**Background**

A national road administration watches bridges, mountain passes and junctions with cameras in weather housings. The sites are exposed and often reached only from a lift platform. It needs an outdoor pan-tilt positioning unit that aims such a camera from a pole or wall mount. Framework tenders call for 3,000 units a year.

**Goals**

- Carry a 4 kg camera whose centre lies 50 mm above its mounting face.
- Pan without end at up to 120 deg/s. Tilt from 90 deg down to 45 deg up at up to 60 deg/s.
- Move and hold the camera in wind of 47 m/s, which loads it with 142 N. Hold the aim when power fails.
- Know the true direction after an outage, or after someone has forced the head round.
- Survive a push of 200 N at 250 mm from either axis.
- Bring the camera 24 V DC at 60 W, network and I/O lines.
- Let one fitter exchange the unit while the mount and the site cables' fixings stay in place.

**Constraints**

- Supply: 20 to 28 V, AC or DC, at most 169 W with heating and camera.
- Network arrives by copper or fibre. Three site cables of 6 to 10 mm enter from below or from the side.
- Mount: four M8 bolts on a 101.6 mm circle.
- Camera: four M5 screws on 83 by 40 mm.
- IP66, from -50 to +60 deg C.
- Fixed base at most 260 mm across. Height at most 650 mm at any tilt, without the camera.
- Mass at most 12 kg without the camera.

---

**What the wind asks of the two axes**

The camera's mounting face ends up 118 mm above the tilt axis, so its centre lies about 170 mm from that axis. Wind gives 142 N x 0.17 m = 24 Nm. The camera's weight gives 39 N x 0.17 m = 6.7 Nm. Pan sees the 24 Nm when the camera looks straight down and stands out in front. Tilt sees both at once, at worst √(24² + 6.7²) = 25 Nm. I rate both drives at 26 Nm, with a peak of 36 Nm.

**A fork that carries the arm on both sides**

A round base stays on the mount. A forked body turns on it, and an arm swings between the shoulders. A single shoulder would be narrower, but the tilt drive fills its outer part, and the 21 mm left beside the slot set two 9 mm bearings only about 12 mm apart. Side wind of 24 Nm would load them with 2 kN each. In the fork the 30 x 47 x 9 bearings stand 96 mm apart and take 250 N. The second shoulder also has room for the encoder, the stops and the camera's leads.

**Holding the aim without power**

Toothed belts alone could give the torque: 25 Nm from a 1.4 Nm stepper needs about 18 to 1. With the power off, though, the wind would turn the motor. I use a 16 to 24 tooth belt and a single-start worm in a 60-tooth wheel, 90 to 1 in all.

The worm's lead angle is atan(1.25/25) = 2.86 deg, which locks down to a friction of 0.047. Two starts would double the speed but lock only above 0.094, too near to greased bronze.

From rest such a worm passes about a quarter of the torque: 1.4 x 90 x 0.24 = 30 Nm, or about 28 Nm after the belt. Full pan speed takes 20 rpm x 90 = 1800 rpm at the motor, where I expect 12 Nm. Tilt needs 900 rpm. The steppers run on 45 V, because the site's 20 V would starve them at speed.

**Letting a forced head slip**

The push is 200 N x 0.25 m = 50 Nm. On a fixed wheel of 37.5 mm pitch radius that is 1333 N. On one tooth's working section of 7.4 mm² (π x 1.25 x 15 x 0.125) it makes 181 MPa, above the bronze's yield of about 140 MPa. So each wheel's web is clamped between two sintered bronze linings by two nested disc springs.

- Pan: 2 x 0.1 x 6.96 kN x 27.1 mm = 38 Nm.
- Tilt: 2 x 0.1 x 8.4 kN x 24 mm = 40 Nm.

Both lie above the drives' peak, pan by only 2 Nm. The friction of 0.1 is an assumption, so both clutches must be checked with a torque wrench before their nuts are locked. Below 36 Nm, or above what the wheels' teeth are shown to bear, the springs must change, as the nut hardly alters their force. Absolute magnet rings sit on the spindle and the tilt shaft, beyond the clutches, so the reading stays true after a slip.

**The pan joint and its spindle**

The pan wheel stands still on the fixed 6061 spindle, and the worm walks round it with the body. Wind on an upright camera acts 362 mm above the middle of the pan bearings: 142 x 0.362 = 51 Nm. Two 45 x 68 x 12 angular contact bearings, back to back, take it over an effective spread of 58 mm, about 0.9 kN each. Their inner spacer is 0.02 mm shorter than the shoulder between the outer rings, which sets the preload. The spindle's 32 mm bore takes a 30 mm capsule slip ring.

**Tilt stops**

A 4 mm stainless finger on the shaft's flats meets a polyurethane buffer at 38 mm radius, 1.5 deg past each limit. Cast webs tie the buffers' posts to the bearing boss.

**Power and signals through two moving joints**

The supply draws 169 W / 20 V = 8.5 A at worst. A fixed board in the base rectifies it and boosts it to 45 V, so about 3.5 A crosses the slip ring, on 12 A rings. The same board has a copper port and holes for a fibre port's SFP cage. A main board in the turning body drives the motors and heaters and makes 24 V, 3 A for the camera.

Tilt covers only 135 deg, so it needs no second slip ring. The camera's leads make a loose loop round the shaft's end, enter its 14 mm bore and leave through a split rubber bung under the arm.

**Keeping water and cold out**

Shaft seals with double lips close the pan joint and both slot walls. A rubber ring shields the pan gap, and what passes it drains out over the connector lid. Sponge cords squeezed from 5 to 3.2 mm seal the side covers. The lid's 1.5 mm gasket closes to 1.2 mm on metal stops. A clear cover keeps the wet cable room apart from the electronics. Two 35 W heaters warm the pan bearings' socket and a shoulder, and stay off while a motor runs.

**Processes for 3,000 a year**

Die casting in A380 pays at this volume and gives walls of about 3 mm. Sand casting at 5 mm would add some two thirds to the shell's mass. The castings need draft, slides for the slot and the pan bore, and machining at bearings, seals, pads and threads. They are powder coated.

- Spindle, tilt shaft and cartridge are turned from 6061 and hard anodised.
- The worm blocks are sawn from extrusions and bored.
- Motor plates, clutch discs and the finger are laser cut.
- The clear and conduit covers are moulded in polycarbonate, the pan gap's ring and the split bung in EPDM.
- Motors, belts, worm sets, bearings, springs, encoders and slip ring are bought.

**Assembly and exchange on the pole**

The tilt shaft and its clutch go into the body first, then the tilt drive. The pan cartridge, built round the spindle, enters from below, and the pan drive follows. Each drive is built on the bench, swung on a dowel to set the worm's backlash, then clamped. Side covers open on both drives for service.

On site the fitter bolts down and wires the base unit, fits the clear cover over it, sets the column on two studs, twists it by 8 deg, tightens four M6 screws and plugs in behind the lid. The studs are unevenly spaced, so it goes on one way only.

**Check against the brief**

- Camera and wind: to be tested. By calculation the drives give 28 Nm from rest against 25 Nm, but the bracket's own weight and wind and the seals' friction are not counted. They must be summed before release; past 3 Nm the drives need stronger motors.
- Speeds: 120 and 60 deg/s met by calculation in wind up to 33 m/s, where 24 x (33/47)² = 12 Nm. In full wind pan is limited to about 60 deg/s, as only 12 Nm remain at 120; the buyer has yet to be asked whether that will do. Tilt's 26 Nm at 60 deg/s against 25 Nm hangs on the sum above.
- Travel: met, endless pan and 90 deg down to 45 deg up.
- Aim held without power: met at rest by the worm's lead, which needs a friction of 0.047 where the 0.24 from rest implies 0.15; in gusts and vibration to be tested.
- True direction: met, by absolute rings on the output side.
- 200 N push: to be tested. Both clutches slip below 50 Nm if their friction stays near 0.1. One tooth alone would then bear 137 MPa on pan and 146 MPa on tilt, against a yield of about 140 MPa, so the design counts on neighbouring teeth sharing the load. Their share must be calculated; if it is too small, the wheels need a stronger bronze. At a tilt stop the clutch still carries up to 40 Nm of the push, and the posts take the rest; their strength is not shown yet and needs a sum.
- Camera supply and lines: met, 72 W against 60 W, with network and I/O.
- Site supply, 169 W limit: to be tested. Heaters and camera take 70 + 60 = 130 W before losses; the motors' draw with the camera on is still to be worked out.
- Network and cable entry: met for copper, and the gaskets take 5 to 11 mm. Fibre is missed so far: the board has holes for an SFP cage, but the cage itself is still to be added. For entry from the side the conduit cover, which has no holes, is left off.
- Mount and camera patterns: met, four 9 mm holes on 101.6 mm and four M5 threads on 83 by 40 mm.
- IP66 and -50 to +60 deg C: to be tested, after sums for the boards' heat and the bearings' fits in aluminium.
- Base width: met, 229 mm of 260 over the handles.
- Height: met, 358 + √(128² + 188²) = 585 mm of 650 at the worst tilt.
- Mass: met, 10.2 kg budgeted; a sum by pieces comes nearer 10.8 kg, of 12 allowed.
- Exchange by one fitter: met in layout, to be tried on a mast.

Two more points stay open. The pan clutch's narrow disc springs are a special size to confirm with the supplier. The tilt motor clears the pan nut by about 1.5 mm, but at the end of its plate's slots only about 0.3 mm is left, so they must be shortened on that side.

design.py (build123d, millimetres) builds the pieces and their assembly, and ends with product, the parts list, where each made piece names the folder of its shop programs. Its other words: bodies: what moves as one, the first standing still; joins: how the copies of a body hold; joints: a tree, each at 0 in the pose drawn; couples: gears, screws, belts and cables; cables: drawn only; order: each copy with the way it comes from, and how far; show: about six seconds of the product at work; stands: false if it is held, hung or bolted down; mounted: what a wall, door or bench holds; yearly: how many are made in a year; spec: the ratings, loads, sizes and flows of such a product; drives: what moves each axis; tools: tool points with their payload. Part 1 of 4:

FILE: design.py
"""Outdoor pan-tilt positioning unit, 24 V AC/DC. +x is its front, +y its left; the pan axis is z."""

import math
from functools import cache

from build123d import *


# ---- The pose and the axes
TILT_Z = 358
TILT_POSE, TILT_DOWN, TILT_UP = 15, 90, 45

# ---- Castings
DRAFT, BOSS_DRAFT, CORE_DRAFT, STOCK = 0.7, 1.5, 0.6, 0.4  # draft in degrees, and the stock on machined faces
PITCH = {3: 0.5, 4: 0.7, 5: 0.8, 6: 1.0}
SEAT, HOUSED, RETAINED, SLIP_FIT = 0.005, 0.02, 0.02, 0.015  # bearings sit on k5, in N7 or with retaining compound in G7; hubs slide on g6
CLEARANCE = {3: 3.4, 4: 4.5, 5: 5.5, 6: 6.6}

# ---- Base: radius over height, from the foot up
BASE_R, BASE_JOINT, BASE_WALL = 93, 46, 3
FOOT_R, FOOT_CHAMFER = 75, (91.8, 9.5)
BASE_WAIST, BASE_SHOULDER, BASE_TOP = (91.9, 88), (90, 126.5), (86.5, 135)
NECK_R, NECK_TOP, WEATHER_R = 77, 139, 81.5
FLOOR = 4.5
LIP_R, LIP_TOP = 91.2, 48.5  # the rebate between base unit and housing
CEILING, DECK_TOP, WELL_Z, WELL_HOLE = 124.5, 129, (114.5, 130), 54  # the spindle's flange stands in a well
DRAINS, DRAIN_D = [(-67, y) for y in (-12, 12)], 3  # from the sunk top, out over the lid
MOUNT_CIRCLE, MOUNT_HOLE = 101.6, 9  # four M8 bolts on the 4 inch circle of column mounts
HANDLE_R, HANDLE_ROOT, HANDLE_TIP = 114.5, 41, 35
HANDLE_TOP, HANDLE_BOTTOM = (67, 62.5), (23, 37)  # at the wall, at the tip
HANDLE_SCREWS = [(x, y) for x in (-27, 27) for y in (-100, 100)]
HANDLE_SEAT, HANDLE_RECESS = 58, 13.5
SLIT = (32, 2.5)
LOCK_R, LOCK_WAYS, LOCK_TWIST = 99.5, (96, 273), 8  # the twist lock's studs stand unevenly in the handles, so the unit goes on one way only
LOCK_STUD, LOCK_SLOT, LOCK_ENTRY, LOCK_GROOVE = (5.5, 4, 8.5, 2.4, 5), 6.4, 11, (10, 3.7, 3.2)  # DIN 923 M4: shoulder, head, thread; groove: width, ledge, height
LID_X, LID_Z, LID_HALF = -50, (60, 124), 75.5
LID_SCREWS = [(y, z) for y in (-66.5, 66.5) for z in (70, 113)]
LID_SEAT, LID_RECESS, LID_WALL = -55, 11.5, 2.5
LID_WINDOW, LID_BOSS = (114, 48), 13.5  # the screws' bosses are so deep that their holes stay blind
LID_GASKET, LID_GAP, LID_STOP = 1.5, 1.2, 8  # the screws clamp the lid on four stops that stand through its gasket
CONDUIT_HALF, CONDUIT_TOP, CONDUIT_CORNER, CONDUIT_X, CONDUIT_GAP = 48.5, 43, 24, 68, 0.4
CLIP_Y, CLIP_WIDTH, CLIP_THICK, BARB = 15, 14, 1.6, 0.8
SITE_X, SITE_YS, SITE_D = -34, (-22, 0, 22), 6  # the three site cables
CLAMP_X, CLAMP_Z, SADDLE_SCREW, SADDLE_ARCH, SADDLE_STRIP = -37, 24, 8, (5.5, 2.8), (8, 1.5)  # the arch's radius and depth: it closes from 11 to 3
EARTH_AT = (20, -62, 17)
CLEAR_TOP, CLEAR_WALL, CLEAR_GROOVE_R = 56, 2, 87
RIB_WAYS, KEY_WIDTH = [60 + 48 * k for k in range(6)], 6  # the clear cover stands on six ribs, keyed to the first
GROMMET_HOLE, VENT_HOLE, VENT_AT = 16, 12, (45, 0)

# ---- Turning body: the side outline at the crown, the plan, the slot
FACE_X, CHIN_Z, CHIN_R = 73.6, 158, 23
BACK_ARCS = [(97, 42), (180, 25), (52, 23)]  # radius and sweep, from the top backward
BACK_X = -114.3
CROWN_R = 750
BODY_R, TAIL_ARCS = 92.7, [(125, 24), (420, 11)]
SKIRT_Z, SKIRT_SLOPE = 149, 0.78
BODY_UNDER = (139.6, 141.4)  # the underside on the axis and at the rim
TAIL_UNDER = -84
EDGE_CHAMFER = 2.6
SLOT_HALF, SLOT_LEAN, SLOT_RIDGE, SLOT_FALL, SLOT_CORNER, SLOT_CHAMFER = 35.2, 3.3, 334.5, (10, 13), 5, 3.8  # the floor falls to the back and to the front
LABEL_Z, LABEL_DEPTH = (272, 301), 1.2
SLOT_LABELS, SLOT_LABEL_DEPTH = [(-106, -90.5, -25, 6.5), (-88.5, -72.5, -25, 6.5), (-87, -72.5, 8, 24.5), (-70.5, -40, -25, 24.5)], 0.4  # sunk fields in the slot's floor
SEAM_Y, COVER_EDGE, COVER_WALL, COVER_GAP = 58.2, 44.4, 3, 0.6
COVER_GASKET, GASKET_ROOM, REBATE_INSET, TONGUE_INSET, TONGUE_DEPTH = 5, 3.2, 4, (8.4, 10.4), 3.8  # the gasket's groove: a rebate in the body and a tongue on the cover
COVER_SCREWS = [(53, 332), (48.5, 155), (-97, 161), (-97, 292), (-48, 391)]
COVER_RECESS, COVER_FLOOR = 13, 2.5
BONDED_RING, BONDED_LIP = (6.5, 8.6, 1), (3.9, 6.5, 1.3)  # the bonded seal that is captive under each cover screw
BODY_WALL, ROOM_INSET, ROOM_DROP, ROOM_FLOOR = 3.3, 7.6, 3.5, 146.4
WEB_Y, WEB_FOOT, WEB_STEP, WEB_RIBS_Y = (36, 39.5), (176, 278.5), -29, 52  # the upright web that carries both drives
COLUMN_D = 8

# ---- Arm, bracket and hood: x forward and z up from the tilt axis, with the camera level
PIVOT_D, PIVOT_FLAT = 40, 11
ARM_TOP, ARM_LIP, ARM_FRONT, ARM_BACK, ARM_HALF = 86, 4, 35, -39, 41
ARM_NECK, ARM_TOE, ARM_FLARE_Z, ARM_WALL = (23.8, 25), (21.7, 6.5), 69, 2.5
ARM_RIB_HALF, ARM_RIBS = (29, 33), {-26.5: 23, -13.5: 15, 13.5: 15, 26.5: 45}  # ribs: x, and the height of the foot
DUCT_X, DUCT_HALF = -46, 33.5
ARM_SCREWS = [(x, y) for x in (-10.5, 10.5) for y in (-16.5, 16.5)]
BRACKET_SCREWS = [(x, y) for x in (-20, 20) for y in (-31, 31)]
ARM_WINDOW, ARM_FLOOR = (15, 25), 5
BUNG_RIM, BUNG_FLANGE, BUNG_RECESS, BUNG_GRIP = 2, 1.5, 1.2, 0.5
BRACKET_TOP, BRACKET_NOSE, BRACKET_HALF, BRACKET_KNEE, BRACKET_WALL = 120, 45, 43, 95, 2.5
BRACKET_WINDOW = (40, 46)
CAMERA_SCREWS = [(x, y) for x in (-54, 29) for y in (-20, 20)]
TONGUE_X, TONGUE_Z, TONGUE_HALF = 77, 97.5, 14.5
HOOD_X, HOOD_Z, HOOD_HALF, HOOD_EAVE, HOOD_WALL = (-128, -65), (130, 189), 38, 164, 2.5
HOOD_BOSS, HOOD_SCREW, HOOD_EAR, HOOD_DRAFT = (25.5, 170), (-73, 137), 41, 1
HOOD_HOLE, HOOD_LEADS, HOOD_PLUGS_Z = (-98, 22), (5, -5), 154
ARM_EARTH = (0, 31, 101)

# ---- Both drives: stepper, 16 to 24 teeth of 3 mm pitch, and a worm of one start in 60 teeth, 90 to 1
BELT_PITCH, BELT_BACK, BELT_LINE, BELT_WIDTH = 3, 1.2, 0.38, 9
MOTOR_TEETH, PULLEY_TEETH, BELT_TEETH = 16, 24, 60
MODULE, WORM_D, WORM_LENGTH, WORM_HUB, WORM_TEETH, WHEEL_FACE, BACKLASH = 1.25, 25, 28, 17, 60, 15, 0.05
WORM_BEARING, WORM_SPAN, WORM_END, BELT_AT = (12, 28, 8), 25, 59, 40  # two angular contact bearings, face to face
WORM_SEAT = 0.011  # m5
WORM_SHIM = (20, 27.9, 0.5)  # DIN 988, packed in steps of 0.05 until the worm has 0.04 of end play at most
WORM_BLOCK, WORM_BLOCK_ENDS, WORM_CORNER = 36, (-35.5, 33), 13.5
MESH_HOLE = 6.6  # each block swings on one dowel, as far as these holes let its M5 screws go, and is clamped at the worm's backlash
CROSS_PIN, PLATE = (3, 16), 3
TENSION = 1.5  # travel each way in the slots
MOTOR_SIDE, MOTOR_LENGTH, MOTOR_HOLES, MOTOR_PILOT, MOTOR_SHAFT = 56.4, 56, 47.14, 38.1, (6.35, 24)  # NEMA 23
PAN_MOTOR_WAY, TILT_MOTOR_WAY = -84, -6  # about each worm, from the side that is away from its wheel
TAB_WASHER, TABS = 1.25, {30: (38, 49, 5, 12.5), 45: (56, 69, 6, 20)}  # DIN 5406 MB6 and MB9: face, rim, tab's width, and its tip from the axis

# ---- Pan axis
PAN_BEARING, PAN_BEARINGS_Z, PRELOAD = (45, 68, 12), (144, 176), 0.02  # back to back; the inner spacer is faced so much shorter than the cartridge's shoulder, for 0.5 kN
PAN_SEAL = (52, 72, 8)  # DIN 3760
CARTRIDGE_D, CARTRIDGE_FLANGE, CARTRIDGE_Z, CARTRIDGE_CIRCLE, CARTRIDGE_LIP = 80, 107, (135, 141), 95, 62
PAN_TUBE_R, PAN_TUBE_TOP, CARTRIDGE_BOSS = 43.5, 178, 16.5  # the bosses close the flange's screw holes against the weather
SPINDLE_FLANGE, SPINDLE_Z, SPINDLE_BORE, SPINDLE_CIRCLE = 78, (119, 132.5, 220.5), 32, 66
CORD, CORD_GROOVE, SPINDLE_CORD_Z, CARTRIDGE_CORD_Z = 2.5, (2, 3.15), 123, 146  # both O-rings, and their grooves' depth and width
PAN_RING, PAN_HEAD_AT, PAN_HEAD_HOLES, AIR_GAP = (76, 3.5, 1, 0.5), (49, 174.5), 16, 0.5  # the ring's diameter, width, hub and the land that backs the clutch; y and z of the head's screws
KEYWAY, KEY_DEPTH, KEYWAY_FLARE = 6, 3.5, (1, 2)  # for the tabs of both clutch discs and the tab washer; its mouth's lead-in: width, length
PAN_CLUTCH_D, PAN_CLUTCH_PLATE, PAN_TAB_PLAY = 63, 3, (0.05, 0.3)  # the tab's play across the keyway, and over its floor
PAN_SPRING = (45.5, 62, 1.5, 2)  # a slip hub's narrow disc spring: bore, rim, thickness, and its height as set, of 3.5 free, on the flat of its curve
PAN_NUT = (45, 65, 10)
SLIP_RING, SLIP_FLANGE, SLIP_CIRCLE, SLIP_STUB = (30, 96), (52, 2.5), 43, (22, 14, 244)  # stub: diameter, across flats, top
ROTOR_LEADS = (-2.5, 4)  # x of the signal plug and of the power lead
PAN_EAR, PAN_DOWEL, PAN_PAD_Y = (7, 29), 23, 41  # the pan block's ear and its dowel, over the worm; the far face of the web's pad
FORK_SHEET, FORK_Z, FORK_HALF, FORK_TIP, FORK_PLAY, FORK_SCREWS = 1.5, (219, 238), 14, 11, 1, [(-22, 224), (-13, 224)]

# ---- Tilt axis
WORM_Y, WORM_FOOT, WORM_SCREWS_X, WORM_DOWEL_X, WORM_SCREWS_Z = 58, (6, 278.5), (-19, 4, 27), -30, 284
TILT_BEARING, TILT_BEARING_Y, TILT_CLIP = (30, 47, 9), 43.5, (49.5, 1.75, 1.85)
TILT_SEAL, TILT_SEAL_Y, TILT_LIP = (35, 45, 5), 38, 41.5  # the seal stops on a lip, which leaves a narrow gap round the pivot
TILT_BOSS, TILT_BOSS_Y = 55, 56
SHAFT_ENDS, SHAFT_FLATS, SHAFT_BORE, SHAFT_STEP = (84.5, 73.5), 25, 14, 35  # ends: left, right; the tab washers' tabs lie on a flat
CLUTCH_Y, CLUTCH_D, PRESSURE_D, CLUTCH_PLATE, LINING, WHEEL_WEB, WHEEL_RECESS = 56.5, 62, 64, 4, 1, 4, 64
DISC_SPRING = (31, 63, 1.8, 2.4)  # DIN 2093 C 63: bore, rim, thickness, and its height as set, of 4.15 free, on the flat of its curve
TILT_NUT = (30, 45, 7)
TILT_RING, TILT_HEAD_WAY, TILT_HEAD_WIDTH, HEAD_HOLES = (52, 3.5), 200, 12, 9
BUFFER_R, BUFFER_Y, BUFFER, FINGER, OVERTRAVEL = 38, 59.5, (8.2, 13, 5), (16, 4), 1.5  # each buffer is stretched over a cap screw's head
BUFFER_WEB = 10  # ties each buffer's post to the bearing's boss

# ---- Boards, heaters and harness
BOARD = 1.6
MAIN_BOARD, MAIN_AT, MAIN_HOLES, MAIN_WINDOW = (90, 150), (16, -56, 240), (39, 68), (-14, 20, 42, 16)
PORT_BACK, PORT_RIM, PORT_Z = -6, [(34, 72), (62, 50), (78, 16)], 104
PORT_HOLES = [(x, s * y) for x, y in ((0, 54.5), (62, 40)) for s in (-1, 1)]
HEAT_PAD, HEAT_PAD_GAP = (23, 41, -65, -47, 3), 2.4  # behind the rectifier; three fins of the housing squeeze it by a fifth
PORT_NOTCH = (7, 7)  # how far in it reaches, and half its width
# Connectors: the socket's width, height and depth, and how far its keyed plug stands out
CONNECTORS = {"VH 3": (11.9, 8.5, 15.4, 5), "XH 2": (7.4, 6.1, 11.5, 2.5), "XH 4": (12.4, 6.1, 11.5, 2.5), "Micro-Fit 6": (12.6, 7.4, 9.9, 7), "PH 6": (13.9, 4.8, 7.6, 2.5),
              "MSTB 3": (17.2, 8.6, 12, 10), "MC 6": (22.4, 7.2, 9.2, 8), "RJ45": (16.5, 13.2, 15.7, 9), "VH 3 upright": (11.9, 8.5, 10.9, 5), "PUD 14": (16, 8.3, 9.6, 2.5),
              "ZPD 14": (12.7, 7, 7.5, 2.5)}  # the camera leads' inner plugs, Micro-Fit and ZPD, are 12.5 over their corners and pass the tilt shaft's bore
SOCKET_WALL, SOCKET_BACK, PLUG_GRIP = 0.8, 3, 0.04
# Sockets: their kind, the middle of their mouth on the board, and the way it looks in degrees (None: away from the board)
MAIN_SOCKETS = {"power": ("VH 3", -15, 1, 90), "tilt motor": ("XH 4", -30, 1, 90), "pan motor": ("XH 4", 0, 1, 90), "camera": ("Micro-Fit 6", 4, 42, 180),
                "tilt encoder": ("PH 6", -24, 66, 90), "pan encoder": ("PH 6", -45, -50, 180), "pan heater": ("XH 2", -26, -75, 270), "tilt heater": ("XH 2", -45, 56, 180)}
PORT_SOCKETS = {"supply": ("MSTB 3", -6, 40, 180), "i/o": ("MC 6", -6, 19, 180), "network": ("RJ45", -6, -18, 180), "fibre": ("SFP", -8, -38, 180),
                "ring power": ("VH 3 upright", 30, 8, None), "ring signals": ("PUD 14", 30, -8, None)}
# Rows of holes for the sockets' pegs and heavy pins: behind the mouth, apart, diameter, how many
PEG_HOLES = {"RJ45": [(5.46, 12.7, 3.25, 2), (8.89, 16.26, 1.57, 2)], "SFP": [(42.5, 9.6, 1.55, 2)], "VH 3": [(13.4, 3.96, 1.7, 3)], "VH 3 upright": [(0.5, 3.96, 1.7, 3)],
             "Micro-Fit 6": [(4.6, 0, 3, 1)]}
HEATER, HEATER_HOLES, HEATER_RIB = (44, 16, 7), 16, 5  # each plate lies with thermal paste on a rib between its two posts
HARNESS_D, HARNESS_AT, HARNESS_POST = 4.5, (-3, 3), (-43.5, -71.5, 329)
P_CLIP = (8, 1)  # a P-clip's bore lies so far from its screw and over its foot

# ---- Sizes that follow from those
LEAD = math.pi * MODULE  # a lead angle of 2.86 degrees
WORM_CENTRES = (WORM_TEETH * MODULE + WORM_D) / 2
WORM_Z = TILT_Z - WORM_CENTRES
WORM_PAD = WORM_Y - WORM_BLOCK / 2
CARTRIDGE_TOP = PAN_BEARINGS_Z[1] + PAN_BEARING[2]
PAN_WHEEL_Z = CARTRIDGE_TOP + sum(PAN_RING[1:])
PAN_WORM_Z, PAN_WHEEL_TOP = PAN_WHEEL_Z + WHEEL_FACE / 2, PAN_WHEEL_Z + WHEEL_FACE
SPLIT_Y = sum(WEB_Y) / 2
TILT_HEAD_R = (TILT_RING[0] + TILT_HEAD_WIDTH) / 2 + AIR_GAP

ON_FOOT = (Align.CENTER, Align.CENTER, Align.MIN)
HANGING = (Align.CENTER, Align.CENTER, Align.MAX)


def tan(degrees):
    return math.tan(math.radians(degrees))


def polar(radius, degrees, centre=(0, 0)):
    return centre[0] + radius * math.cos(math.radians(degrees)), centre[1] + radius * math.sin(math.radians(degrees))


def across(y):
    """A sketch plane across the unit: its sketch axes are x and z, its normal is -y."""
    return Plane.XZ.offset(-y)


def turned(points):
    """A solid of revolution about z through (radius, z)."""
    with BuildPart() as part:
        with BuildSketch(Plane.XZ):
            Polygon(*points, align=None)
        revolve(axis=Axis.Z)
    return part.part


def ring(bore, outside, length, chamfer_by=0.0):
    """A ring on z = 0, with its four edges broken."""
    a, b, c = bore / 2, outside / 2, chamfer_by
    if not c:
        return turned([(a, 0), (b, 0), (b, length), (a, length)])
    return turned([(a + c, 0), (b - c, 0), (b, c), (b, length - c), (b - c, length), (a + c, length), (a, length - c), (a, c)])


def post(d, length, draft=BOSS_DRAFT):
    """A drafted boss or core pin: d across at z = 0, growing toward -z."""
    return turned([(0, 0), (d / 2, 0), (d / 2 + length * tan(draft), -length), (0, -length)])


def drill_depth(d, depth):
    """How deep the tap drill's full diameter goes under a thread of that depth."""
    return depth + 2 * PITCH[d]


@cache
def tapped(d, depth):
    """A blind tapped hole from z = 0 down, with its tap drill and point."""
    core, floor = (d - PITCH[d]) / 2, -drill_depth(d, depth)
    return turned([(0, 0.5), (d / 2, 0.5), (d / 2, -depth), (core, -depth), (core, floor), (0, floor - core / tan(59))])


def tap_holes(holes):
    """Cuts the holes (place, thread, depth) in the part being built."""
    add([place * tapped(d, depth) for place, d, depth in holes], mode=Mode.SUBTRACT)


def drafted(plane, points, length, draft, corner=0.0):
    """A prism on the outline that narrows by the draft along the plane's normal."""
    with BuildPart() as part:
        with BuildSketch(plane) as outline:
            Polygon(*points, align=None)
            if corner:
                fillet(outline.vertices(), corner)
        extrude(amount=length, dir=plane.z_dir, taper=draft)
    return part.part


def prism_y(points, half):
    """An outline in x and z, drawn out to both sides."""
    with BuildPart() as part:
        with BuildSketch(Plane.XZ):
            Polygon(*points, align=None)
        extrude(amount=half, both=True)
    return part.part


def prism_x(half_outline, x0, x1):
    """A symmetric outline, given by its left half in y and z, drawn from x0 to x1."""
    with BuildPart() as part:
        with BuildSketch(Plane.YZ.offset(x0)):
            Polygon(*half_outline, *[(-y, z) for y, z in half_outline[::-1]], align=None)
        extrude(amount=x1 - x0, dir=(1, 0, 0))
    return part.part


def hanging(points, top, length, draft, corner=0.0):
    """A prism on a plan outline that narrows downward from top."""
    return drafted(Plane((0, 0, top), (1, 0, 0), (0, 0, -1)), [(x, -y) for x, y in points], length, draft, corner)


def box_points(x0, x1, y0, y1):
    return [(x0, y0), (x1, y0), (x1, y1), (x0, y1)]


def slab(x0, x1, y0, y1, z0, z1):
    return Solid.make_box(x1 - x0, y1 - y0, z1 - z0, Plane(origin=(x0, y0, z0)))


def pitch_r(teeth):
    return teeth * BELT_PITCH / (2 * math.pi)


def centres(small, large, belt):
    """The centre distance at which a belt of that many teeth is taut."""
    r, big, span = pitch_r(small), pitch_r(large), belt * BELT_PITCH / 3
    for _ in range(40):
        lean = math.asin((big - r) / span)
        span = (belt * BELT_PITCH - math.pi * (big + r) - 2 * lean * (big - r)) / (2 * math.cos(lean))
    return span


# ---- Where the drives and their screws lie
UP, DOWN, LEFT, RIGHT, FORWARD, BACKWARD = Rot(0, 0, 0), Rot(180, 0, 0), Rot(-90, 0, 0), Rot(90, 0, 0), Rot(0, 90, 0), Rot(0, -90, 0)
ARM = Pos(0, 0, TILT_Z) * Rot(0, TILT_POSE, 0)
# A drive's axes: z along its worm, toward the belt, and x away from its wheel
PAN_DRIVE, TILT_DRIVE = DRIVES = [Pos(-WORM_CENTRES, 0, PAN_WORM_Z) * RIGHT * Rot(0, 0, 180), Pos(0, WORM_Y, WORM_Z) * FORWARD]
MOTOR_WAYS = [PAN_MOTOR_WAY, TILT_MOTOR_WAY]
PAN_MOTOR, TILT_MOTOR = [polar(centres(MOTOR_TEETH, PULLEY_TEETH, BELT_TEETH), way) for way in MOTOR_WAYS]
MOTOR_SCREWS = [(a * MOTOR_HOLES / 2, b * MOTOR_HOLES / 2) for a in (-1, 1) for b in (-1, 1)]
WORM_CORNERS = [(a * WORM_CORNER, b * WORM_CORNER) for a in (-1, 1) for b in (-1, 1)]
SPINDLE_SCREWS = [polar(SPINDLE_CIRCLE / 2, 30 + 60 * k) for k in range(6)]
SLIP_SCREWS = [polar(SLIP_CIRCLE / 2, 120 * k) for k in range(3)]
CARTRIDGE_SCREWS = [polar(CARTRIDGE_CIRCLE / 2, 45 + 90 * k) for k in range(4)]
BLOCK_SCREWS = [(x - WORM_CENTRES, PAN_WORM_Z + z) for x, z in WORM_CORNERS]
PAN_DOWEL_AT = (-WORM_CENTRES, PAN_WORM_Z + PAN_DOWEL)
LOCK_STUDS = [Pos(*polar(LOCK_R, way), BASE_JOINT) for way in LOCK_WAYS]
MAIN_SCREWS = [(MAIN_AT[0] + a * MAIN_HOLES[0], MAIN_AT[2] + b * MAIN_HOLES[1]) for a in (-1, 1) for b in (-1, 1)]
STOP_ANGLE = OVERTRAVEL + math.degrees(math.asin((BUFFER[1] + FINGER[0]) / 2 / BUFFER_R))
BUFFERS = [polar(BUFFER_R, 90 + way, (0, TILT_Z)) for way in (TILT_UP + STOP_ANGLE, -TILT_DOWN - STOP_ANGLE)]
TILT_HEAD = Pos(0, -TILT_BOSS_Y, TILT_Z) * RIGHT * Rot(0, 0, TILT_HEAD_WAY) * Pos(TILT_HEAD_R, 0, 0)
PAN_HEAD = Pos(0, *PAN_HEAD_AT) * LEFT
HEATERS = [Pos(0, 49, 162) * LEFT, Pos(-66, -50, 349) * RIGHT * Rot(0, 0, 90)]  # on the pan bearings, in the right shoulder
MAIN_PLACE, PORT_PLACE = Pos(*MAIN_AT) * RIGHT, Pos(0, 0, PORT_Z) * DOWN
HARNESS_CLIP = Pos(*HARNESS_POST) * RIGHT * Rot(0, 0, 90)
ROTOR_SOCKET = Pos(ROTOR_LEADS[0], 0, SLIP_STUB[2]) * Rot(0, 0, 180) * BACKWARD
HEAD_SCREWS = [TILT_HEAD * Pos(0, s * HEAD_HOLES, 0) for s in (-1, 1)]
PAN_HEAD_SCREWS = [PAN_HEAD * Pos(s * PAN_HEAD_HOLES, 0, 0) for s in (-1, 1)]
HEATER_SCREWS = [place * Pos(s * HEATER_HOLES, 0, 0) for place in HEATERS for s in (-1, 1)]


def on_pivot(y):
    """On the tilt shaft at y, with z pointing outward."""
    return ARM * Pos(0, y, 0) * (LEFT if y > 0 else RIGHT)


def mouth(name):
    """A connector's kind, and its place: the middle of the socket's mouth, which looks along +x."""
    board, sockets = (MAIN_PLACE, MAIN_SOCKETS) if name in MAIN_SOCKETS else (PORT_PLACE, PORT_SOCKETS)
    kind, x, y, way = sockets[name]
    _, height, depth, _ = CONNECTORS[kind]
    return kind, board * Pos(x, y, BOARD) * (Pos(0, 0, depth) * Rot(0, 0, 90) * BACKWARD if way is None else Pos(0, 0, height / 2) * Rot(0, 0, way))


# ======== Base ========
def upper_drum(inset=0.0):
    """The housing's round outside, from the joint to the shoulder."""
    with BuildPart() as part:
        with BuildSketch(Plane.XZ):
            with BuildLine():
                wall = ThreePointArc((BASE_R - inset, BASE_JOINT), *[(r - inset, z) for r, z in (BASE_WAIST, BASE_SHOULDER)])
                Polyline(wall @ 1, (BASE_TOP[0] - inset * 0.7, BASE_TOP[1] - inset), (0, BASE_TOP[1] - inset), (0, BASE_JOINT), wall @ 0)
            make_face()
        revolve(axis=Axis.Z)
    return part.part


def lower_drum(inset=0.0, floor=0.0, top=BASE_JOINT):
    """The base unit's round outside, from the foot to the joint."""
    with BuildPart() as part:
        with BuildSketch(Plane.XZ) as side:
            knee = (FOOT_CHAMFER[0] - inset, FOOT_CHAMFER[1] + inset * 0.6)
            Polygon((0, floor), (FOOT_R - inset * 0.25, floor), knee, (BASE_R - inset, top), (0, top), align=None)
            fillet(side.vertices().sort_by(Axis.X)[-2], 4)
        revolve(axis=Axis.Z)
    return part.part


def handle(heights, hollow=False):
    """One half of the left handle, from the joint up or down; with hollow, the pocket in it."""
    way = 1 if heights[0] > BASE_JOINT else -1
    slope = (heights[0] - heights[1]) / (HANDLE_R - BASE_R)
    inner, outer = (BASE_R + 0.2, HANDLE_R - 2.5) if hollow else (BASE_R - 12, HANDLE_R)
    root, tip = (HANDLE_ROOT - 1.5, HANDLE_TIP - 5) if hollow else (HANDLE_ROOT + 1.5, HANDLE_TIP - 2)
    face = lambda r: heights[1] + slope * (HANDLE_R - r) - way * (2.8 if hollow else 0)
    with BuildPart() as part:
        add(turned([(inner, BASE_JOINT), (outer, BASE_JOINT), (outer - 0.5, face(outer)), (inner + 0.5, face(inner))]))
        plan = [(-root, way * 72), (root, way * 72), (tip, way * 120), (-tip, way * 120)]
        add(drafted(Plane((0, 0, BASE_JOINT - way), (1, 0, 0), (0, 0, way)), plan, 40, 2), mode=Mode.INTERSECT)
        edges = [e for e in part.edges() if abs(e.center().Z - BASE_JOINT) > 1 and math.hypot((e @ 0.5).X, (e @ 0.5).Y) > inner + 2]
        fillet(edges, 1 if hollow else 3)
    return part.part


def handle_pockets(heights, boss, locks):
    """The hollows of both handles round the screws' bosses and the twist lock's."""
    way = UP if heights[0] > BASE_JOINT else DOWN
    with BuildPart() as part:
        add([handle(heights, hollow=True), handle(heights, hollow=True).rotate(Axis.Z, 180)])
        add([Pos(x, y, BASE_JOINT) * way * turned([(0, -1), *boss, (0, boss[-1][1])]) for x, y in HANDLE_SCREWS], mode=Mode.SUBTRACT)
        corner = drafted(Plane.XY.offset(25).rotated((180, 0, 0)), box_points(-9, 9, -9, 9), 26, 2)
        add([Pos(x + math.copysign(7.5, x), y + math.copysign(7.5, y), BASE_JOINT) * way * corner for x, y in HANDLE_SCREWS], mode=Mode.SUBTRACT)
        add(locks, mode=Mode.SUBTRACT)
    return part.part


def keyholes(slot, entry, z0, z1, taper):
    """The twist lock's two keyholes: a slot from where each stud goes in to where it stops, with the handle's screws in line.."""
    with BuildPart() as part:
        with BuildSketch(Plane.XY.offset(z0)):
            for way in LOCK_WAYS:
                stop, start = Vector(polar(LOCK_R, way)), Vector(polar(LOCK_R, way - LOCK_TWIST))
                SlotCenterPoint((stop + start) / 2, stop, slot)
        extrude(amount=z1 - z0, taper=taper)
        if entry:
            cone = turned([(0, z0), (entry / 2, z0), (entry / 2 - (z1 - z0) * tan(taper), z1), (0, z1)])
            add([Pos(*polar(LOCK_R, way - LOCK_TWIST)) * cone for way in LOCK_WAYS])
    return part.part.solids()


def with_handles(drum, heights):
    """The drum with both handles blended on to it."""
    with BuildPart() as part:
        add(drum)
        add([handle(heights), handle(heights).rotate(Axis.Z, 180)])
        old = lambda point: drum.distance_to(point) < 1e-3
        seams = [e for e in part.edges(Select.NEW) if abs((e @ 0.5).Y) > 70 and abs((e @ 0.5).Z - BASE_JOINT) > 0.5 and old(e @ 0.5)]
        fillet(seams, 2.5)
    return part.part


def slits():
    with BuildPart() as part:
        with BuildSketch(Plane.XY.offset(BASE_JOINT)):
            with Locations((0, HANDLE_R - 2), (0, 2 - HANDLE_R)):
                Rectangle(SLIT[0], 12)
        extrude(amount=SLIT[1] / 2, both=True, taper=3)
    return part.part


def conduit_prism(grow, draft, foot=-3.0):
    """The arch of the conduit opening, drawn forward; a positive draft narrows it."""
    lean = 1.2
    with BuildPart() as part:
        with BuildSketch(Plane.YZ.offset(CONDUIT_X - 4)) as arch:
            half, top = CONDUIT_HALF + grow, CONDUIT_TOP + grow
            Polygon((-half - lean / 2, foot), (half + lean / 2, foot), (half - lean, top), (-half + lean, top), align=None)
            fillet(arch.vertices().group_by(Axis.Y)[-1], CONDUIT_CORNER + grow)
        loft([arch.sketch.face(), Pos(40, 0, 0) * Face(arch.sketch.wire().offset_2d(-40 * tan(draft), Kind.INTERSECTION))], ruled=True)
        split(bisect_by=conduit_back(), keep=Keep.TOP)
    return part.part


def conduit_back():
    return Plane((CONDUIT_X, 0, 0), z_dir=(1, 0, -tan(DRAFT)))


BASE_SCREW_HOLES = [(Pos(x, y, BASE_JOINT), 6, 9.5) for x, y in HANDLE_SCREWS]
LOCK_HOLES = [(place, 4, 6.5) for place in LOCK_STUDS]
CLAMPS = [Pos(CLAMP_X, y, CLAMP_Z) * FORWARD for y in SITE_YS]
CLAMP_HOLES = [place * Pos(0, s * SADDLE_SCREW, 0) for place in CLAMPS for s in (-1, 1)]
EARTH_HOLE = [(Pos(*EARTH_AT), 4, 8.5)]


@cache
def base_unit_casting():
    with BuildPart() as part:
        add(with_handles(lower_drum(), HANDLE_BOTTOM))
        add(turned([(0, BASE_JOINT), (LIP_R, BASE_JOINT), (LIP_R - 0.1, LIP_TOP - 0.5), (LIP_R - 0.5, LIP_TOP), (0, LIP_TOP)]))
        add(base_unit_room(), mode=Mode.SUBTRACT)
        stop = drafted(Plane.YZ.offset(CONDUIT_X - 2), box_points(-1.5, 1.5, CONDUIT_TOP - 3, CONDUIT_TOP + 2), BASE_R - CONDUIT_X - 0.7, DRAFT)  # behind the cover's top edge
        add(conduit_prism(0, -DRAFT) - stop, mode=Mode.SUBTRACT)
        stud_boss = drafted(Plane.XY.offset(-22), box_points(-9, 5, -5, 5), 22.5, 2, 3)
        add([handle_pockets(HANDLE_BOTTOM, [(5.5, -1), (6.3, 24)], [place * Rot(0, 0, way) * stud_boss for place, way in zip(LOCK_STUDS, LOCK_WAYS)]), slits()], mode=Mode.SUBTRACT)
        add([Pos(x, y, BASE_JOINT - 11) * DOWN * post(3.6, 12, 2) for x, y in HANDLE_SCREWS], mode=Mode.SUBTRACT)
        # the foot: cable hole and four bolt holes
        add(drafted(Plane.XY.offset(12).rotated((180, 0, 0)), box_points(CLAMP_X + 0.5, 22, -33, 33), 13, 2, 6), mode=Mode.SUBTRACT)
        add([Pos(*polar(MOUNT_CIRCLE / 2, 90 * k), -1) * DOWN * post(MOUNT_HOLE, 12, 2) for k in range(4)], mode=Mode.SUBTRACT)
    return part.part


def base_unit_room():
    """The hollow of the base unit, round its ribs and bosses."""
    with BuildPart() as part:
        add(lower_drum(BASE_WALL + 0.4, FLOOR, LIP_TOP + 1))
        add(conduit_prism(2.7, -0.3), mode=Mode.SUBTRACT)
        floor = Plane.XY.offset(1)
        solid = [drafted(floor, box_points(CLAMP_X - 3.2, CLAMP_X + 0.2, -35, 35), CLAMP_Z + 5, DRAFT, 1)]
        solid += [drafted(floor, box_points(CLAMP_X - 6.5, CLAMP_X - 1, y0, y1), CLAMP_Z + 4, DRAFT, 1.5) for y0, y1 in ((-34, -26), (-18, -4), (4, 18), (26, 34))]
        solid += [Rot(0, 0, way) * drafted(floor, box_points(83, 95, -1.8, 1.8), BASE_JOINT - 1, DRAFT) for way in RIB_WAYS]
        solid.append(Rot(0, 0, RIB_WAYS[0]) * drafted(floor, box_points(CLEAR_GROOVE_R, 95, -KEY_WIDTH / 2 - 0.4, KEY_WIDTH / 2 + 0.4), BASE_JOINT + CLEAR_WALL - 1.2, DRAFT))
        solid += [Pos(*polar(MOUNT_CIRCLE / 2, 90 * k), FLOOR + 2) * post(18, 4, 5) for k in (0, 1, 3)] + [Pos(-MOUNT_CIRCLE / 2 - 1, 0, FLOOR + 2) * post(18, 4, 5)]
        add([*solid, Pos(*EARTH_AT) * post(8.5, EARTH_AT[2] - 1)], mode=Mode.SUBTRACT)
    return part.part


def make_base_unit():
    with BuildPart() as part:
        add(base_unit_casting())
        tap_holes(BASE_SCREW_HOLES + LOCK_HOLES + EARTH_HOLE)
        with Locations(CLAMP_HOLES):
            Cylinder(1.5, 16, mode=Mode.SUBTRACT)
    return part.part


def conduit_plug():
    """The outline of the conduit cover, drawn forward."""
    return conduit_prism(-CONDUIT_GAP, DRAFT, foot=0.3)


CATCH_X = CONDUIT_X + CONDUIT_TOP * tan(DRAFT) - 0.02


def clip_lanes():
    """The plan of the two clips, which narrow toward their barbs."""
    return [drafted(Plane((BASE_R, y, 0), (0, -1, 0), (-1, 0, 0)), box_points(-CLIP_WIDTH / 2, CLIP_WIDTH / 2, 30, 50), 30, DRAFT) for y in (-CLIP_Y, CLIP_Y)]


def make_conduit_cover():
    with BuildPart() as part:
        add(lower_drum())
        add(lower_drum(2.4, 2.2, BASE_JOINT + 1).split(Plane((CONDUIT_X, 0, 2.4), z_dir=(-tan(BOSS_DRAFT), 0, 1))), mode=Mode.SUBTRACT)
        add(conduit_plug(), mode=Mode.INTERSECT)
        # two clips that catch behind the roof of the opening
        catch, top = CATCH_X, CONDUIT_TOP - CONDUIT_GAP - 4.5 * tan(DRAFT)
        root, fall = 90.2, 22 * tan(DRAFT)
        side = [(root, top - fall), (catch, top), (catch, CONDUIT_TOP + BARB), (catch - 0.6, CONDUIT_TOP + BARB), (catch - 4, top - 0.5), (catch - 4, top - CLIP_THICK + 0.2), (root, top - fall - CLIP_THICK - 0.2)]
        add([prism_y(side, CONDUIT_HALF) & lane for lane in clip_lanes()])
        # a tongue that rests on the base unit's floor
        rest = FLOOR + 0.1
        tongue = [(74, 1.5), (CONDUIT_X + 0.15, 1.5), (CONDUIT_X + 0.15, rest), (CONDUIT_X - 3, rest + 0.1), (CONDUIT_X - 4, rest + 0.7), (CONDUIT_X - 4, rest + 1.6), (84, rest + 1.9)]
        add(prism_y(tongue, 1.2))
    return part.part


def make_clear_cover():
    """Closes the wet base unit off from the housing; the large O-ring lies round its skirt."""
    r, inner, under = CLEAR_GROOVE_R, CLEAR_GROOVE_R - CLEAR_WALL, CLEAR_TOP - CLEAR_WALL
    with BuildPart() as part:
        with BuildSketch(Plane.XZ) as side:
            Polygon((0, under), (inner - 0.15, under), (inner + 0.05, BASE_JOINT), (r + 2.2, BASE_JOINT), (r + 2.15, BASE_JOINT + CLEAR_WALL), (r + 0.05, BASE_JOINT + CLEAR_WALL), (r - 0.1, CLEAR_TOP), (0, CLEAR_TOP), align=None)
            fillet([v for v in side.vertices() if v.X > 1 and v.Y >= under], 1)
        revolve(axis=Axis.Z)
        add(Rot(0, 0, RIB_WAYS[0]) * slab(r + 0.3, r + 5, -KEY_WIDTH / 2, KEY_WIDTH / 2, BASE_JOINT, BASE_JOINT + CLEAR_WALL), mode=Mode.SUBTRACT)
        with Locations([(SITE_X, y, CLEAR_TOP) for y in SITE_YS]):
            Hole(GROMMET_HOLE / 2)
        with Locations((*VENT_AT, CLEAR_TOP)):
            Hole(VENT_HOLE / 2)
    return part.part


def lid_pocket():
    return Solid.extrude(across(110) * Face(Wire.make_polygon([(LID_X, LID_Z[0]), (LID_X, LID_Z[1]), (LID_X - 60, LID_Z[1] + 60 * tan(DRAFT)), (LID_X - 60, LID_Z[0] - 60 * tan(DRAFT))])), (0, -220, 0))


def lid_window():
    middle = sum(LID_Z) / 2
    return drafted(Plane.YZ.offset(LID_X - 1), box_points(-LID_WINDOW[0] / 2, LID_WINDOW[0] / 2, middle - LID_WINDOW[1] / 2, middle + LID_WINDOW[1] / 2), 7, 2, 6)


def housing_room():
    """The hollow of the base housing, round its ribs and bosses."""
    with BuildPart() as part:
        add(upper_drum(BASE_WALL))
        add(turned([(0, BASE_JOINT - 1), (LIP_R + 0.3, BASE_JOINT - 1), (LIP_R + 0.15, LIP_TOP + 0.2), (BASE_R - BASE_WALL + 0.7, LIP_TOP + 0.2), (BASE_R - BASE_WALL - 0.5, LIP_TOP + 1.6), (0, LIP_TOP + 1.6)]))
        shelf = Plane.XY.offset(CLEAR_TOP + 0.2)
        top = Plane((0, 0, 140), (1, 0, 0), (0, 0, -1))
        hang = lambda points, z, corner=0.0: drafted(top, points, 140 - z, CORE_DRAFT, corner)
        solid = [turned([(0, CEILING), (NECK_R - 1, CEILING), (NECK_R, 140), (0, 140)]), hang(box_points(-100, LID_X + 3.7, -100, 100), shelf.origin.Z)]
        solid += [hang(box_points(LID_X, LID_X + LID_BOSS, s * 66.5 - 4.8, s * 66.5 + 4.8), LID_SCREWS[0][1] - 5, 2) for s in (-1, 1)]
        solid.append(hang(box_points(LID_X, LID_X + 11, -66.5, 66.5), CEILING))
        solid += [Rot(0, 0, way) * hang(box_points(82, 95, -2.2, 2.2), shelf.origin.Z) for way in (-100, -50, 0, 50, 100)]
        # the spindle's well with six ribs, and the fins that cool the rectifier
        solid.append(Pos(0, 0, WELL_Z[0]) * DOWN * post(SPINDLE_FLANGE + 7, 12, 3))
        solid += [Rot(0, 0, 30 + 60 * k) * hanging(box_points(SPINDLE_FLANGE / 2, 90, -2.1, 2.1), BASE_TOP[1], BASE_TOP[1] - WELL_Z[0] - 1, 2) for k in range(6)]
        x0, x1, y0, y1, _ = HEAT_PAD
        solid += [hanging(box_points(x0, x1, y - 2.4, y + 2.4), BASE_TOP[1], BASE_TOP[1] - PORT_Z - HEAT_PAD_GAP, 1.5) for y in (y0 + 2, (y0 + y1) / 2, y1 - 2)]
        solid += [Pos(x, y, PORT_Z) * DOWN * post(6.5, BASE_TOP[1] - PORT_Z) for x, y in PORT_HOLES]
        add(solid, mode=Mode.SUBTRACT)
    return part.part


LID_HOLES = [(Pos(LID_X, y, z) * BACKWARD, 4, 8.2) for y, z in LID_SCREWS]
PORT_BOARD_HOLES = [(Pos(x, y, PORT_Z) * DOWN, 3, 7.5) for x, y in PORT_HOLES]


@cache
def housing_casting():
    with BuildPart() as part:
        add(with_handles(upper_drum(), HANDLE_TOP))
        add(turned([(0, BASE_TOP[1]), (NECK_R, BASE_TOP[1]), (NECK_R - 0.1, NECK_TOP), (0, NECK_TOP)]))
        # the sunk top with the rim of the spindle's well and two drains
        add(turned([(0, DECK_TOP), (NECK_R - 4, DECK_TOP), (NECK_R - 3, NECK_TOP + 1), (0, NECK_TOP + 1)]), mode=Mode.SUBTRACT)
        add(Pos(0, 0, WELL_Z[1]) * post(SPINDLE_FLANGE + 6, 2, 10))
        add([Pos(x, y, LID_Z[1] - 0.5) * DOWN * post(DRAIN_D, 7, 2) for x, y in DRAINS], mode=Mode.SUBTRACT)
        with BuildSketch(Plane.XY.offset(BASE_TOP[1])):  # pockets under the weather ring core the lid's lintel out
            for k in range(-2, 3):
                SlotArc(Edge.make_circle((NECK_R + WEATHER_R) / 2, start_angle=171 + 23 * k, end_angle=189 + 23 * k), WEATHER_R - NECK_R - 0.4)
        extrude(amount=DECK_TOP - 0.5 - BASE_TOP[1], taper=2, mode=Mode.SUBTRACT)
        add([housing_room(), lid_pocket()], mode=Mode.SUBTRACT)
        add(lid_window(), mode=Mode.SUBTRACT)
        add(Pos(0, 0, SPINDLE_Z[0] + STOCK) * DOWN * post(SPINDLE_FLANGE - 2 * STOCK - 0.5, 12, 1.5), mode=Mode.SUBTRACT)
        add(Pos(0, 0, WELL_Z[0] - 1) * DOWN * post(WELL_HOLE - 2 * STOCK - 0.2, 7, 1.5), mode=Mode.SUBTRACT)
        ledges = keyholes(LOCK_SLOT + 7, LOCK_ENTRY + 5, BASE_JOINT - 1, HANDLE_TOP[0], -1.5)
        add([handle_pockets(HANDLE_TOP, [(5.8, -1), (6.1, 7), (8.4, 10), (8.8, 22)], ledges), slits()], mode=Mode.SUBTRACT)
        add(keyholes(LOCK_SLOT, LOCK_ENTRY, BASE_JOINT, HANDLE_TOP[1] - 1, 1.5), mode=Mode.SUBTRACT)
        for x, y in HANDLE_SCREWS:
            add([Pos(x, y, HANDLE_SEAT) * DOWN * post(HANDLE_RECESS - 0.5, 12, 2), Pos(x, y, HANDLE_SEAT + 0.1) * post(CLEARANCE[6], 13, 1)], mode=Mode.SUBTRACT)
    return part.part


def make_base_housing():
    with BuildPart() as part:
        add(housing_casting())
        seat, bore, hole, top = SPINDLE_Z[0], SPINDLE_FLANGE / 2, WELL_HOLE / 2, WELL_Z[1]  # the spindle's seat, H7
        add(turned([(0, WELL_Z[0] - 1), (hole, WELL_Z[0] - 1), (hole, seat), (bore, seat), (bore, top - 0.8), (bore + 1, top + 0.2), (0, top + 0.2)]), mode=Mode.SUBTRACT)
        with Locations([(x, y, seat) for x, y in SPINDLE_SCREWS]):
            Hole(CLEARANCE[5] / 2, seat - WELL_Z[0])
        width, ledge, height = LOCK_GROOVE  # the studs' heads turn in over the ledges
        add(keyholes(width, 0, BASE_JOINT + ledge, BASE_JOINT + ledge + height, 0), mode=Mode.SUBTRACT)
        tap_holes(LID_HOLES + PORT_BOARD_HOLES)
    return part.part


def lid_room():
    with BuildPart() as part:
        back = Plane((LID_X, 0, 0), (0, -1, 0), (-1, 0, 0))
        low, high, wide, notch = LID_Z[0] + 3.6, LID_Z[1] - 3.6, 69.5, 58.5
        a, b = LID_SCREWS[0][1] + 8.5, LID_SCREWS[1][1] - 8.5
        side = [(notch, low), (notch, a), (wide, a), (wide, b), (notch, b), (notch, high)]
        add(drafted(back, side + [(-y, z) for y, z in side[::-1]], 45, DRAFT))
        add(upper_drum(LID_WALL), mode=Mode.INTERSECT)
    return part.part


def make_connector_lid():
    with BuildPart() as part:
        add(upper_drum())
        outline = box_points(-LID_HALF, LID_HALF, LID_Z[0] + 0.3, LID_Z[1] - 0.3)
        add(drafted(Plane((LID_X - LID_GAP, 0, 0), (0, -1, 0), (-1, 0, 0)), outline, 50, DRAFT, 2), mode=Mode.INTERSECT)
        add(lid_room(), mode=Mode.SUBTRACT)
        for y, z in LID_SCREWS:
            add(Pos(LID_X, y, z) * FORWARD * post(LID_STOP, LID_GAP + 0.5))
            add([Pos(LID_SEAT, y, z) * FORWARD * post(LID_RECESS - 0.5, 22), Pos(LID_X, y, z) * FORWARD * post(CLEARANCE[4], 6)], mode=Mode.SUBTRACT)
    return part.part


GASKET_SIZE, GASKET_HOLE = (2 * LID_HALF - 2, LID_Z[1] - LID_Z[0] - 1), LID_STOP + 0.5
GASKET_HOLES = [(y, z - sum(LID_Z) / 2) for y, z in LID_SCREWS]


def make_lid_gasket():
    """Flat silicone, squeezed by a fifth."""
    with BuildPart() as part:
        with BuildSketch():
            RectangleRounded(*GASKET_SIZE, 2)
            RectangleRounded(LID_WINDOW[0], LID_WINDOW[1], 6, mode=Mode.SUBTRACT)
            with Locations(GASKET_HOLES):
                Circle(GASKET_HOLE / 2, mode=Mode.SUBTRACT)
        extrude(amount=LID_GASKET)
    return part.part


def make_weather_ring():
    """The black stepped ring in the pan gap, stretched by 2% on to the housing's neck."""
    bore, top = NECK_R * 0.979, NECK_TOP + 1.2 - BASE_TOP[1]
    return turned([(bore, 0), (WEATHER_R, 0), (WEATHER_R, 1.2), (WEATHER_R - 1, 1.6), (WEATHER_R - 1, 3), (WEATHER_R - 2, top), (bore, top)])


# ======== Turning body ========
def crown(y):
    """How far the band between the covers has fallen at y."""
    return y * y / (2 * CROWN_R) + abs(y) * tan(0.55)


def side_outline(inset, foot=120, chin=True):
    """The body seen from the side, as a wire in x and z."""
    with BuildLine() as line:
        if chin:
            flare = JernArc((FACE_X + CHIN_R, CHIN_Z - inset), (-1, 0), CHIN_R + inset, -90)
            Polyline(flare @ 0, (FACE_X + CHIN_R, foot))
        edge = Line(flare @ 1 if chin else (FACE_X - inset, foot), (FACE_X - inset, TILT_Z))
        for radius, sweep in [(FACE_X, 90), *BACK_ARCS]:
            edge = JernArc(edge @ 1, edge % 1, radius - inset, sweep)
        Polyline(edge @ 1, ((edge @ 1).X, foot), (FACE_X + CHIN_R if chin else FACE_X - inset, foot))
    return line.wire()


def band(inset=0.0):
    """The left half of the crowned side outline."""
    with BuildPart() as part:
        loft([across(y) * Face(side_outline(inset + crown(y))) for y in (0, 48, 96)])
    return part.part


def flank(inset, skirt=True, spare=0.0):
    """The left half of the plan, drawn up; the skirt slopes in under it."""
    foot = 128
    with BuildPart() as part:
        with BuildSketch(Plane.XY.offset(foot)):
            with BuildLine():
                first = edge = JernArc((BODY_R - inset + spare, 0), (0, 1), BODY_R - inset + spare, 90)
                for radius, sweep in TAIL_ARCS:
                    edge = JernArc(edge @ 1, edge % 1, radius - inset + spare, sweep)
                Polyline(edge @ 1, ((edge @ 1).X, 0), first @ 0)
            make_face()
        extrude(amount=320)
        if skirt:
            rise = SKIRT_Z + inset / 3 + spare / SKIRT_SLOPE - foot
            sole = part.faces().sort_by(Axis.Z)[0]
            chamfer(sole.edges().filter_by(GeomType.CIRCLE), rise * SKIRT_SLOPE, rise, reference=sole)
    return part.part


def flank_y(x):
    """Half the body's width at x."""
    if x >= 0:
        return math.sqrt(BODY_R**2 - x * x)
    (near, sweep), (far, _) = TAIL_ARCS
    if -x < near * math.sin(math.radians(sweep)):
        return BODY_R - near + math.sqrt(near**2 - x * x)
    cx, cy = polar(near - far, 90 + sweep, (0, BODY_R - near))
    return cy + math.sqrt(far**2 - (x - cx) ** 2)

@cache
def half_skin():
    """The left half of the body with its cover on, without the slot."""
    with BuildPart() as part:
        add(band())
        add(flank(0, skirt=False), mode=Mode.INTERSECT)
        sides = part.faces().filter_by(GeomType.CYLINDER)
        rim = [e for f in sides for e in f.edges() if e.geom_type not in (GeomType.LINE, GeomType.CIRCLE)]
        chamfer(rim, EDGE_CHAMFER)
        add(flank(0, spare=6), mode=Mode.INTERSECT)
        add(turned([(0, 120), (130, 120), (130, BODY_UNDER[0] + (BODY_UNDER[1] - BODY_UNDER[0]) * 130 / 86), (0, BODY_UNDER[0])]), mode=Mode.SUBTRACT)
        fall = (SKIRT_Z - BODY_UNDER[1]) / (TAIL_UNDER - BACK_X)
        tail = [(-130, 110), (-50, 110), (-50, SKIRT_Z - fall * (-50 - BACK_X)), (-130, SKIRT_Z - fall * (-130 - BACK_X))]
        add(drafted(across(100), [(x, z + 100 * tan(DRAFT)) for x, z in tail], 101, DRAFT), mode=Mode.SUBTRACT)
    return part.part


def inside_cover(gap):
    """All that lies further in than the left cover's inner face and a gap."""
    with BuildPart() as part:
        add(flank(COVER_WALL + gap))
        add(slab(50, 110, 0, SEAM_Y - gap, 120, 440))
    return part.part


def slot_half(z):
    return SLOT_HALF + (z - TILT_Z) * tan(SLOT_LEAN)


def slot(grow=0.0, draft=0.0):
    """The slot between the shoulders. Its floor sheds water to front and back."""
    ridge, reach, top = SLOT_RIDGE - grow, 130, 470
    with BuildPart() as part:
        with BuildSketch(Plane((0, 0, ridge), (1, 0, 0), (0, -1, 0))) as side:
            Polygon((-reach, -reach * tan(SLOT_FALL[0])), (0, 0), (reach, -reach * tan(SLOT_FALL[1])), (reach, top - ridge), (-reach, top - ridge), align=None)
            fillet(side.vertices().sort_by(Axis.X)[2], 100 if grow else 50)
        extrude(amount=60, dir=(0, 1, -tan(draft)), both=True)
        with BuildSketch(Plane.YZ):
            Polygon(*[(s * (slot_half(z) + grow), z) for s, z in ((-1, 280), (1, 280), (1, top + 5), (-1, top + 5))], align=None)
        extrude(amount=reach + 5, both=True, mode=Mode.INTERSECT)
        if not grow:
            fillet([e for e in part.edges() if abs(e.center().Y) > 20 and e.bounding_box().max.Z < ridge + 5], SLOT_CORNER)
    return part.part


def slot_labels():
    """The shallow fields for labels, behind the arm."""
    floor = Plane((0, 0, SLOT_RIDGE), (1, 0, tan(SLOT_FALL[0])), (-tan(SLOT_FALL[0]), 0, 1))
    along = lambda x: x / floor.x_dir.X
    with BuildPart() as part:
        with BuildSketch(floor.offset(-SLOT_LABEL_DEPTH)) as fields:
            for x0, x1, y0, y1 in SLOT_LABELS:
                Polygon(*box_points(along(x0), along(x1), y0, y1), align=None)
            fillet(fields.vertices(), 1)
        extrude(amount=2 * SLOT_LABEL_DEPTH, dir=(0, 0, 1))
    return part.part.solids()


def opening(inset):
    """The outline of the body's side opening, as a face in x and z."""
    floor, back = ROOM_FLOOR + inset - ROOM_INSET, BACK_X + inset
    with BuildSketch() as outline:
        add(Face(side_outline(inset, chin=False)).moved(Pos(0, -ROOM_DROP)))
        Polygon((100, 100), (100, floor), (TAIL_UNDER + 4, floor), (back - 8, floor + (TAIL_UNDER + 12 - back) / 4), (back - 8, 100), align=None, mode=Mode.SUBTRACT)
        fillet([v for v in outline.vertices() if v.Y < 160], 3)
    return outline.sketch.face()


@cache
def body_opening():
    """The room inside the band. The two side cores meet in the middle of the web."""
    with BuildPart() as part:
        loft([across(y) * opening(ROOM_INSET - abs(y - SPLIT_Y) * tan(CORE_DRAFT)) for y in (-100, SPLIT_Y, 100)], ruled=True)
    return part.part


def rim_outline(inset, draft):
    """The left opening's outline at that inset, drawn out across the rim; a positive draft widens it outward."""
    with BuildPart() as part:
        loft([across(y) * opening(inset - (y - 66) * tan(draft)) for y in (32, 100)], ruled=True)
    return part.part


def column(x, z, y0, y1, d, toward=None, meet=SPLIT_Y):
    """A screw column from y0 to y1, drafted away from where the cores meet, and its rib to a point in the wall, which stays clear of the cover's tongue."""
    stations = [y0, *([meet] if y0 < meet < y1 else []), y1]
    far = max(abs(y - meet) for y in stations)
    swell = lambda y: (far - abs(y - meet)) * tan(CORE_DRAFT)
    with BuildPart() as part:
        add(Pos(x, 0, z) * LEFT * turned([(0, y0), *[(d / 2 + swell(y), y) for y in stations], (0, y1)]))
        if toward:
            way = math.degrees(math.atan2(toward[1] - z, toward[0] - x))
            ends = [y - math.copysign(7, y) if abs(y) > 45 else y for y in stations]
            plane = Plane((x, 0, z), (0, 1, 0), (math.cos(math.radians(way)), 0, math.sin(math.radians(way))))
            with BuildSketch(plane):
                Polygon(*[(y, 1.1 + swell(y)) for y in ends], *[(y, -1.1 - swell(y)) for y in ends[::-1]], align=None)
            extrude(amount=math.dist((x, z), toward), dir=plane.z_dir)
    return part.part


def cover_seat(x):
    """The y of the screw's seat in the left cover."""
    return round(min(flank_y(x - COVER_RECESS / 2), flank_y(x + COVER_RECESS / 2)) - 2.5)


PLINTH_X = (-48.5, 57)


def pan_tube():
    """The socket of the pan cartridge, on its plinth, with the bosses of the flange's screws."""
    r = PAN_TUBE_R
    with BuildPart() as part:
        add(turned([(0, 143), (r, 143), (r, PAN_TUBE_TOP - 1), (r - 1, PAN_TUBE_TOP - 0.3), (0, PAN_TUBE_TOP + 1.5)]))
        with BuildSketch(Plane.YZ.offset(PLINTH_X[0])):
            Polygon((0, 142), (SPLIT_Y + 12, 142), (SPLIT_Y + 12, ROOM_FLOOR + 0.6), (0, ROOM_FLOOR + 1.2), align=None)
        extrude(amount=PLINTH_X[1] - PLINTH_X[0], dir=(1, 0, 0))
        for x, y in CARTRIDGE_SCREWS:
            side = across(0) if y < 0 else across(0).rotated((0, 0, 180))
            middle = x * side.x_dir.X
            add(drafted(side, box_points(middle - 5.5, middle + 5.5, 142, CARTRIDGE_Z[1] + CARTRIDGE_BOSS), abs(y) + 5, 1, 2))
    return part.part


def pan_pad():
    """The web's pad for the pan block, with a shelf to the pan tube and a frame of ribs that take the worm's thrust."""
    left, back, top = Plane((0, SPLIT_Y, 0), (-1, 0, 0), (0, 1, 0)), -WORM_CENTRES - WORM_BLOCK / 2 - 3, PAN_WORM_Z + PAN_EAR[1] + 3
    upright = lambda x0, x1, z0, z1, y: drafted(left, box_points(-x1, -x0, z0, z1), y - SPLIT_Y, 2)
    with BuildPart() as part:
        add([upright(x, x + 3.6, WEB_FOOT[0], WEB_FOOT[1] - 6, WEB_RIBS_Y) for x in (back - 1.6, WEB_STEP - 2)])
        add([upright(-112, WEB_STEP, z, z + 3.6, WEB_RIBS_Y) for z in (WEB_FOOT[0], top - 2)])
        add(inside_cover(TONGUE_DEPTH + 1), mode=Mode.INTERSECT)
        add(upright(back, WEB_STEP, WEB_FOOT[0], top, PAN_PAD_Y))
        add(drafted(across(SPLIT_Y), box_points(back + 1, WEB_STEP - 1, PAN_WORM_Z - WORM_BLOCK / 2 - 1, top - 1), SPLIT_Y + WORM_BLOCK_ENDS[0] + STOCK, 3))
        with BuildSketch(Plane.YZ.offset(PLINTH_X[0])):
            Polygon((0, WEB_FOOT[0] - 1), (WEB_Y[1], WEB_FOOT[0] - 0.3), (WEB_Y[1], PAN_TUBE_TOP + 1.4), (0, PAN_TUBE_TOP + 0.7), align=None)
        extrude(amount=WEB_STEP - PLINTH_X[0], dir=(1, 0, 0))
    return part.part
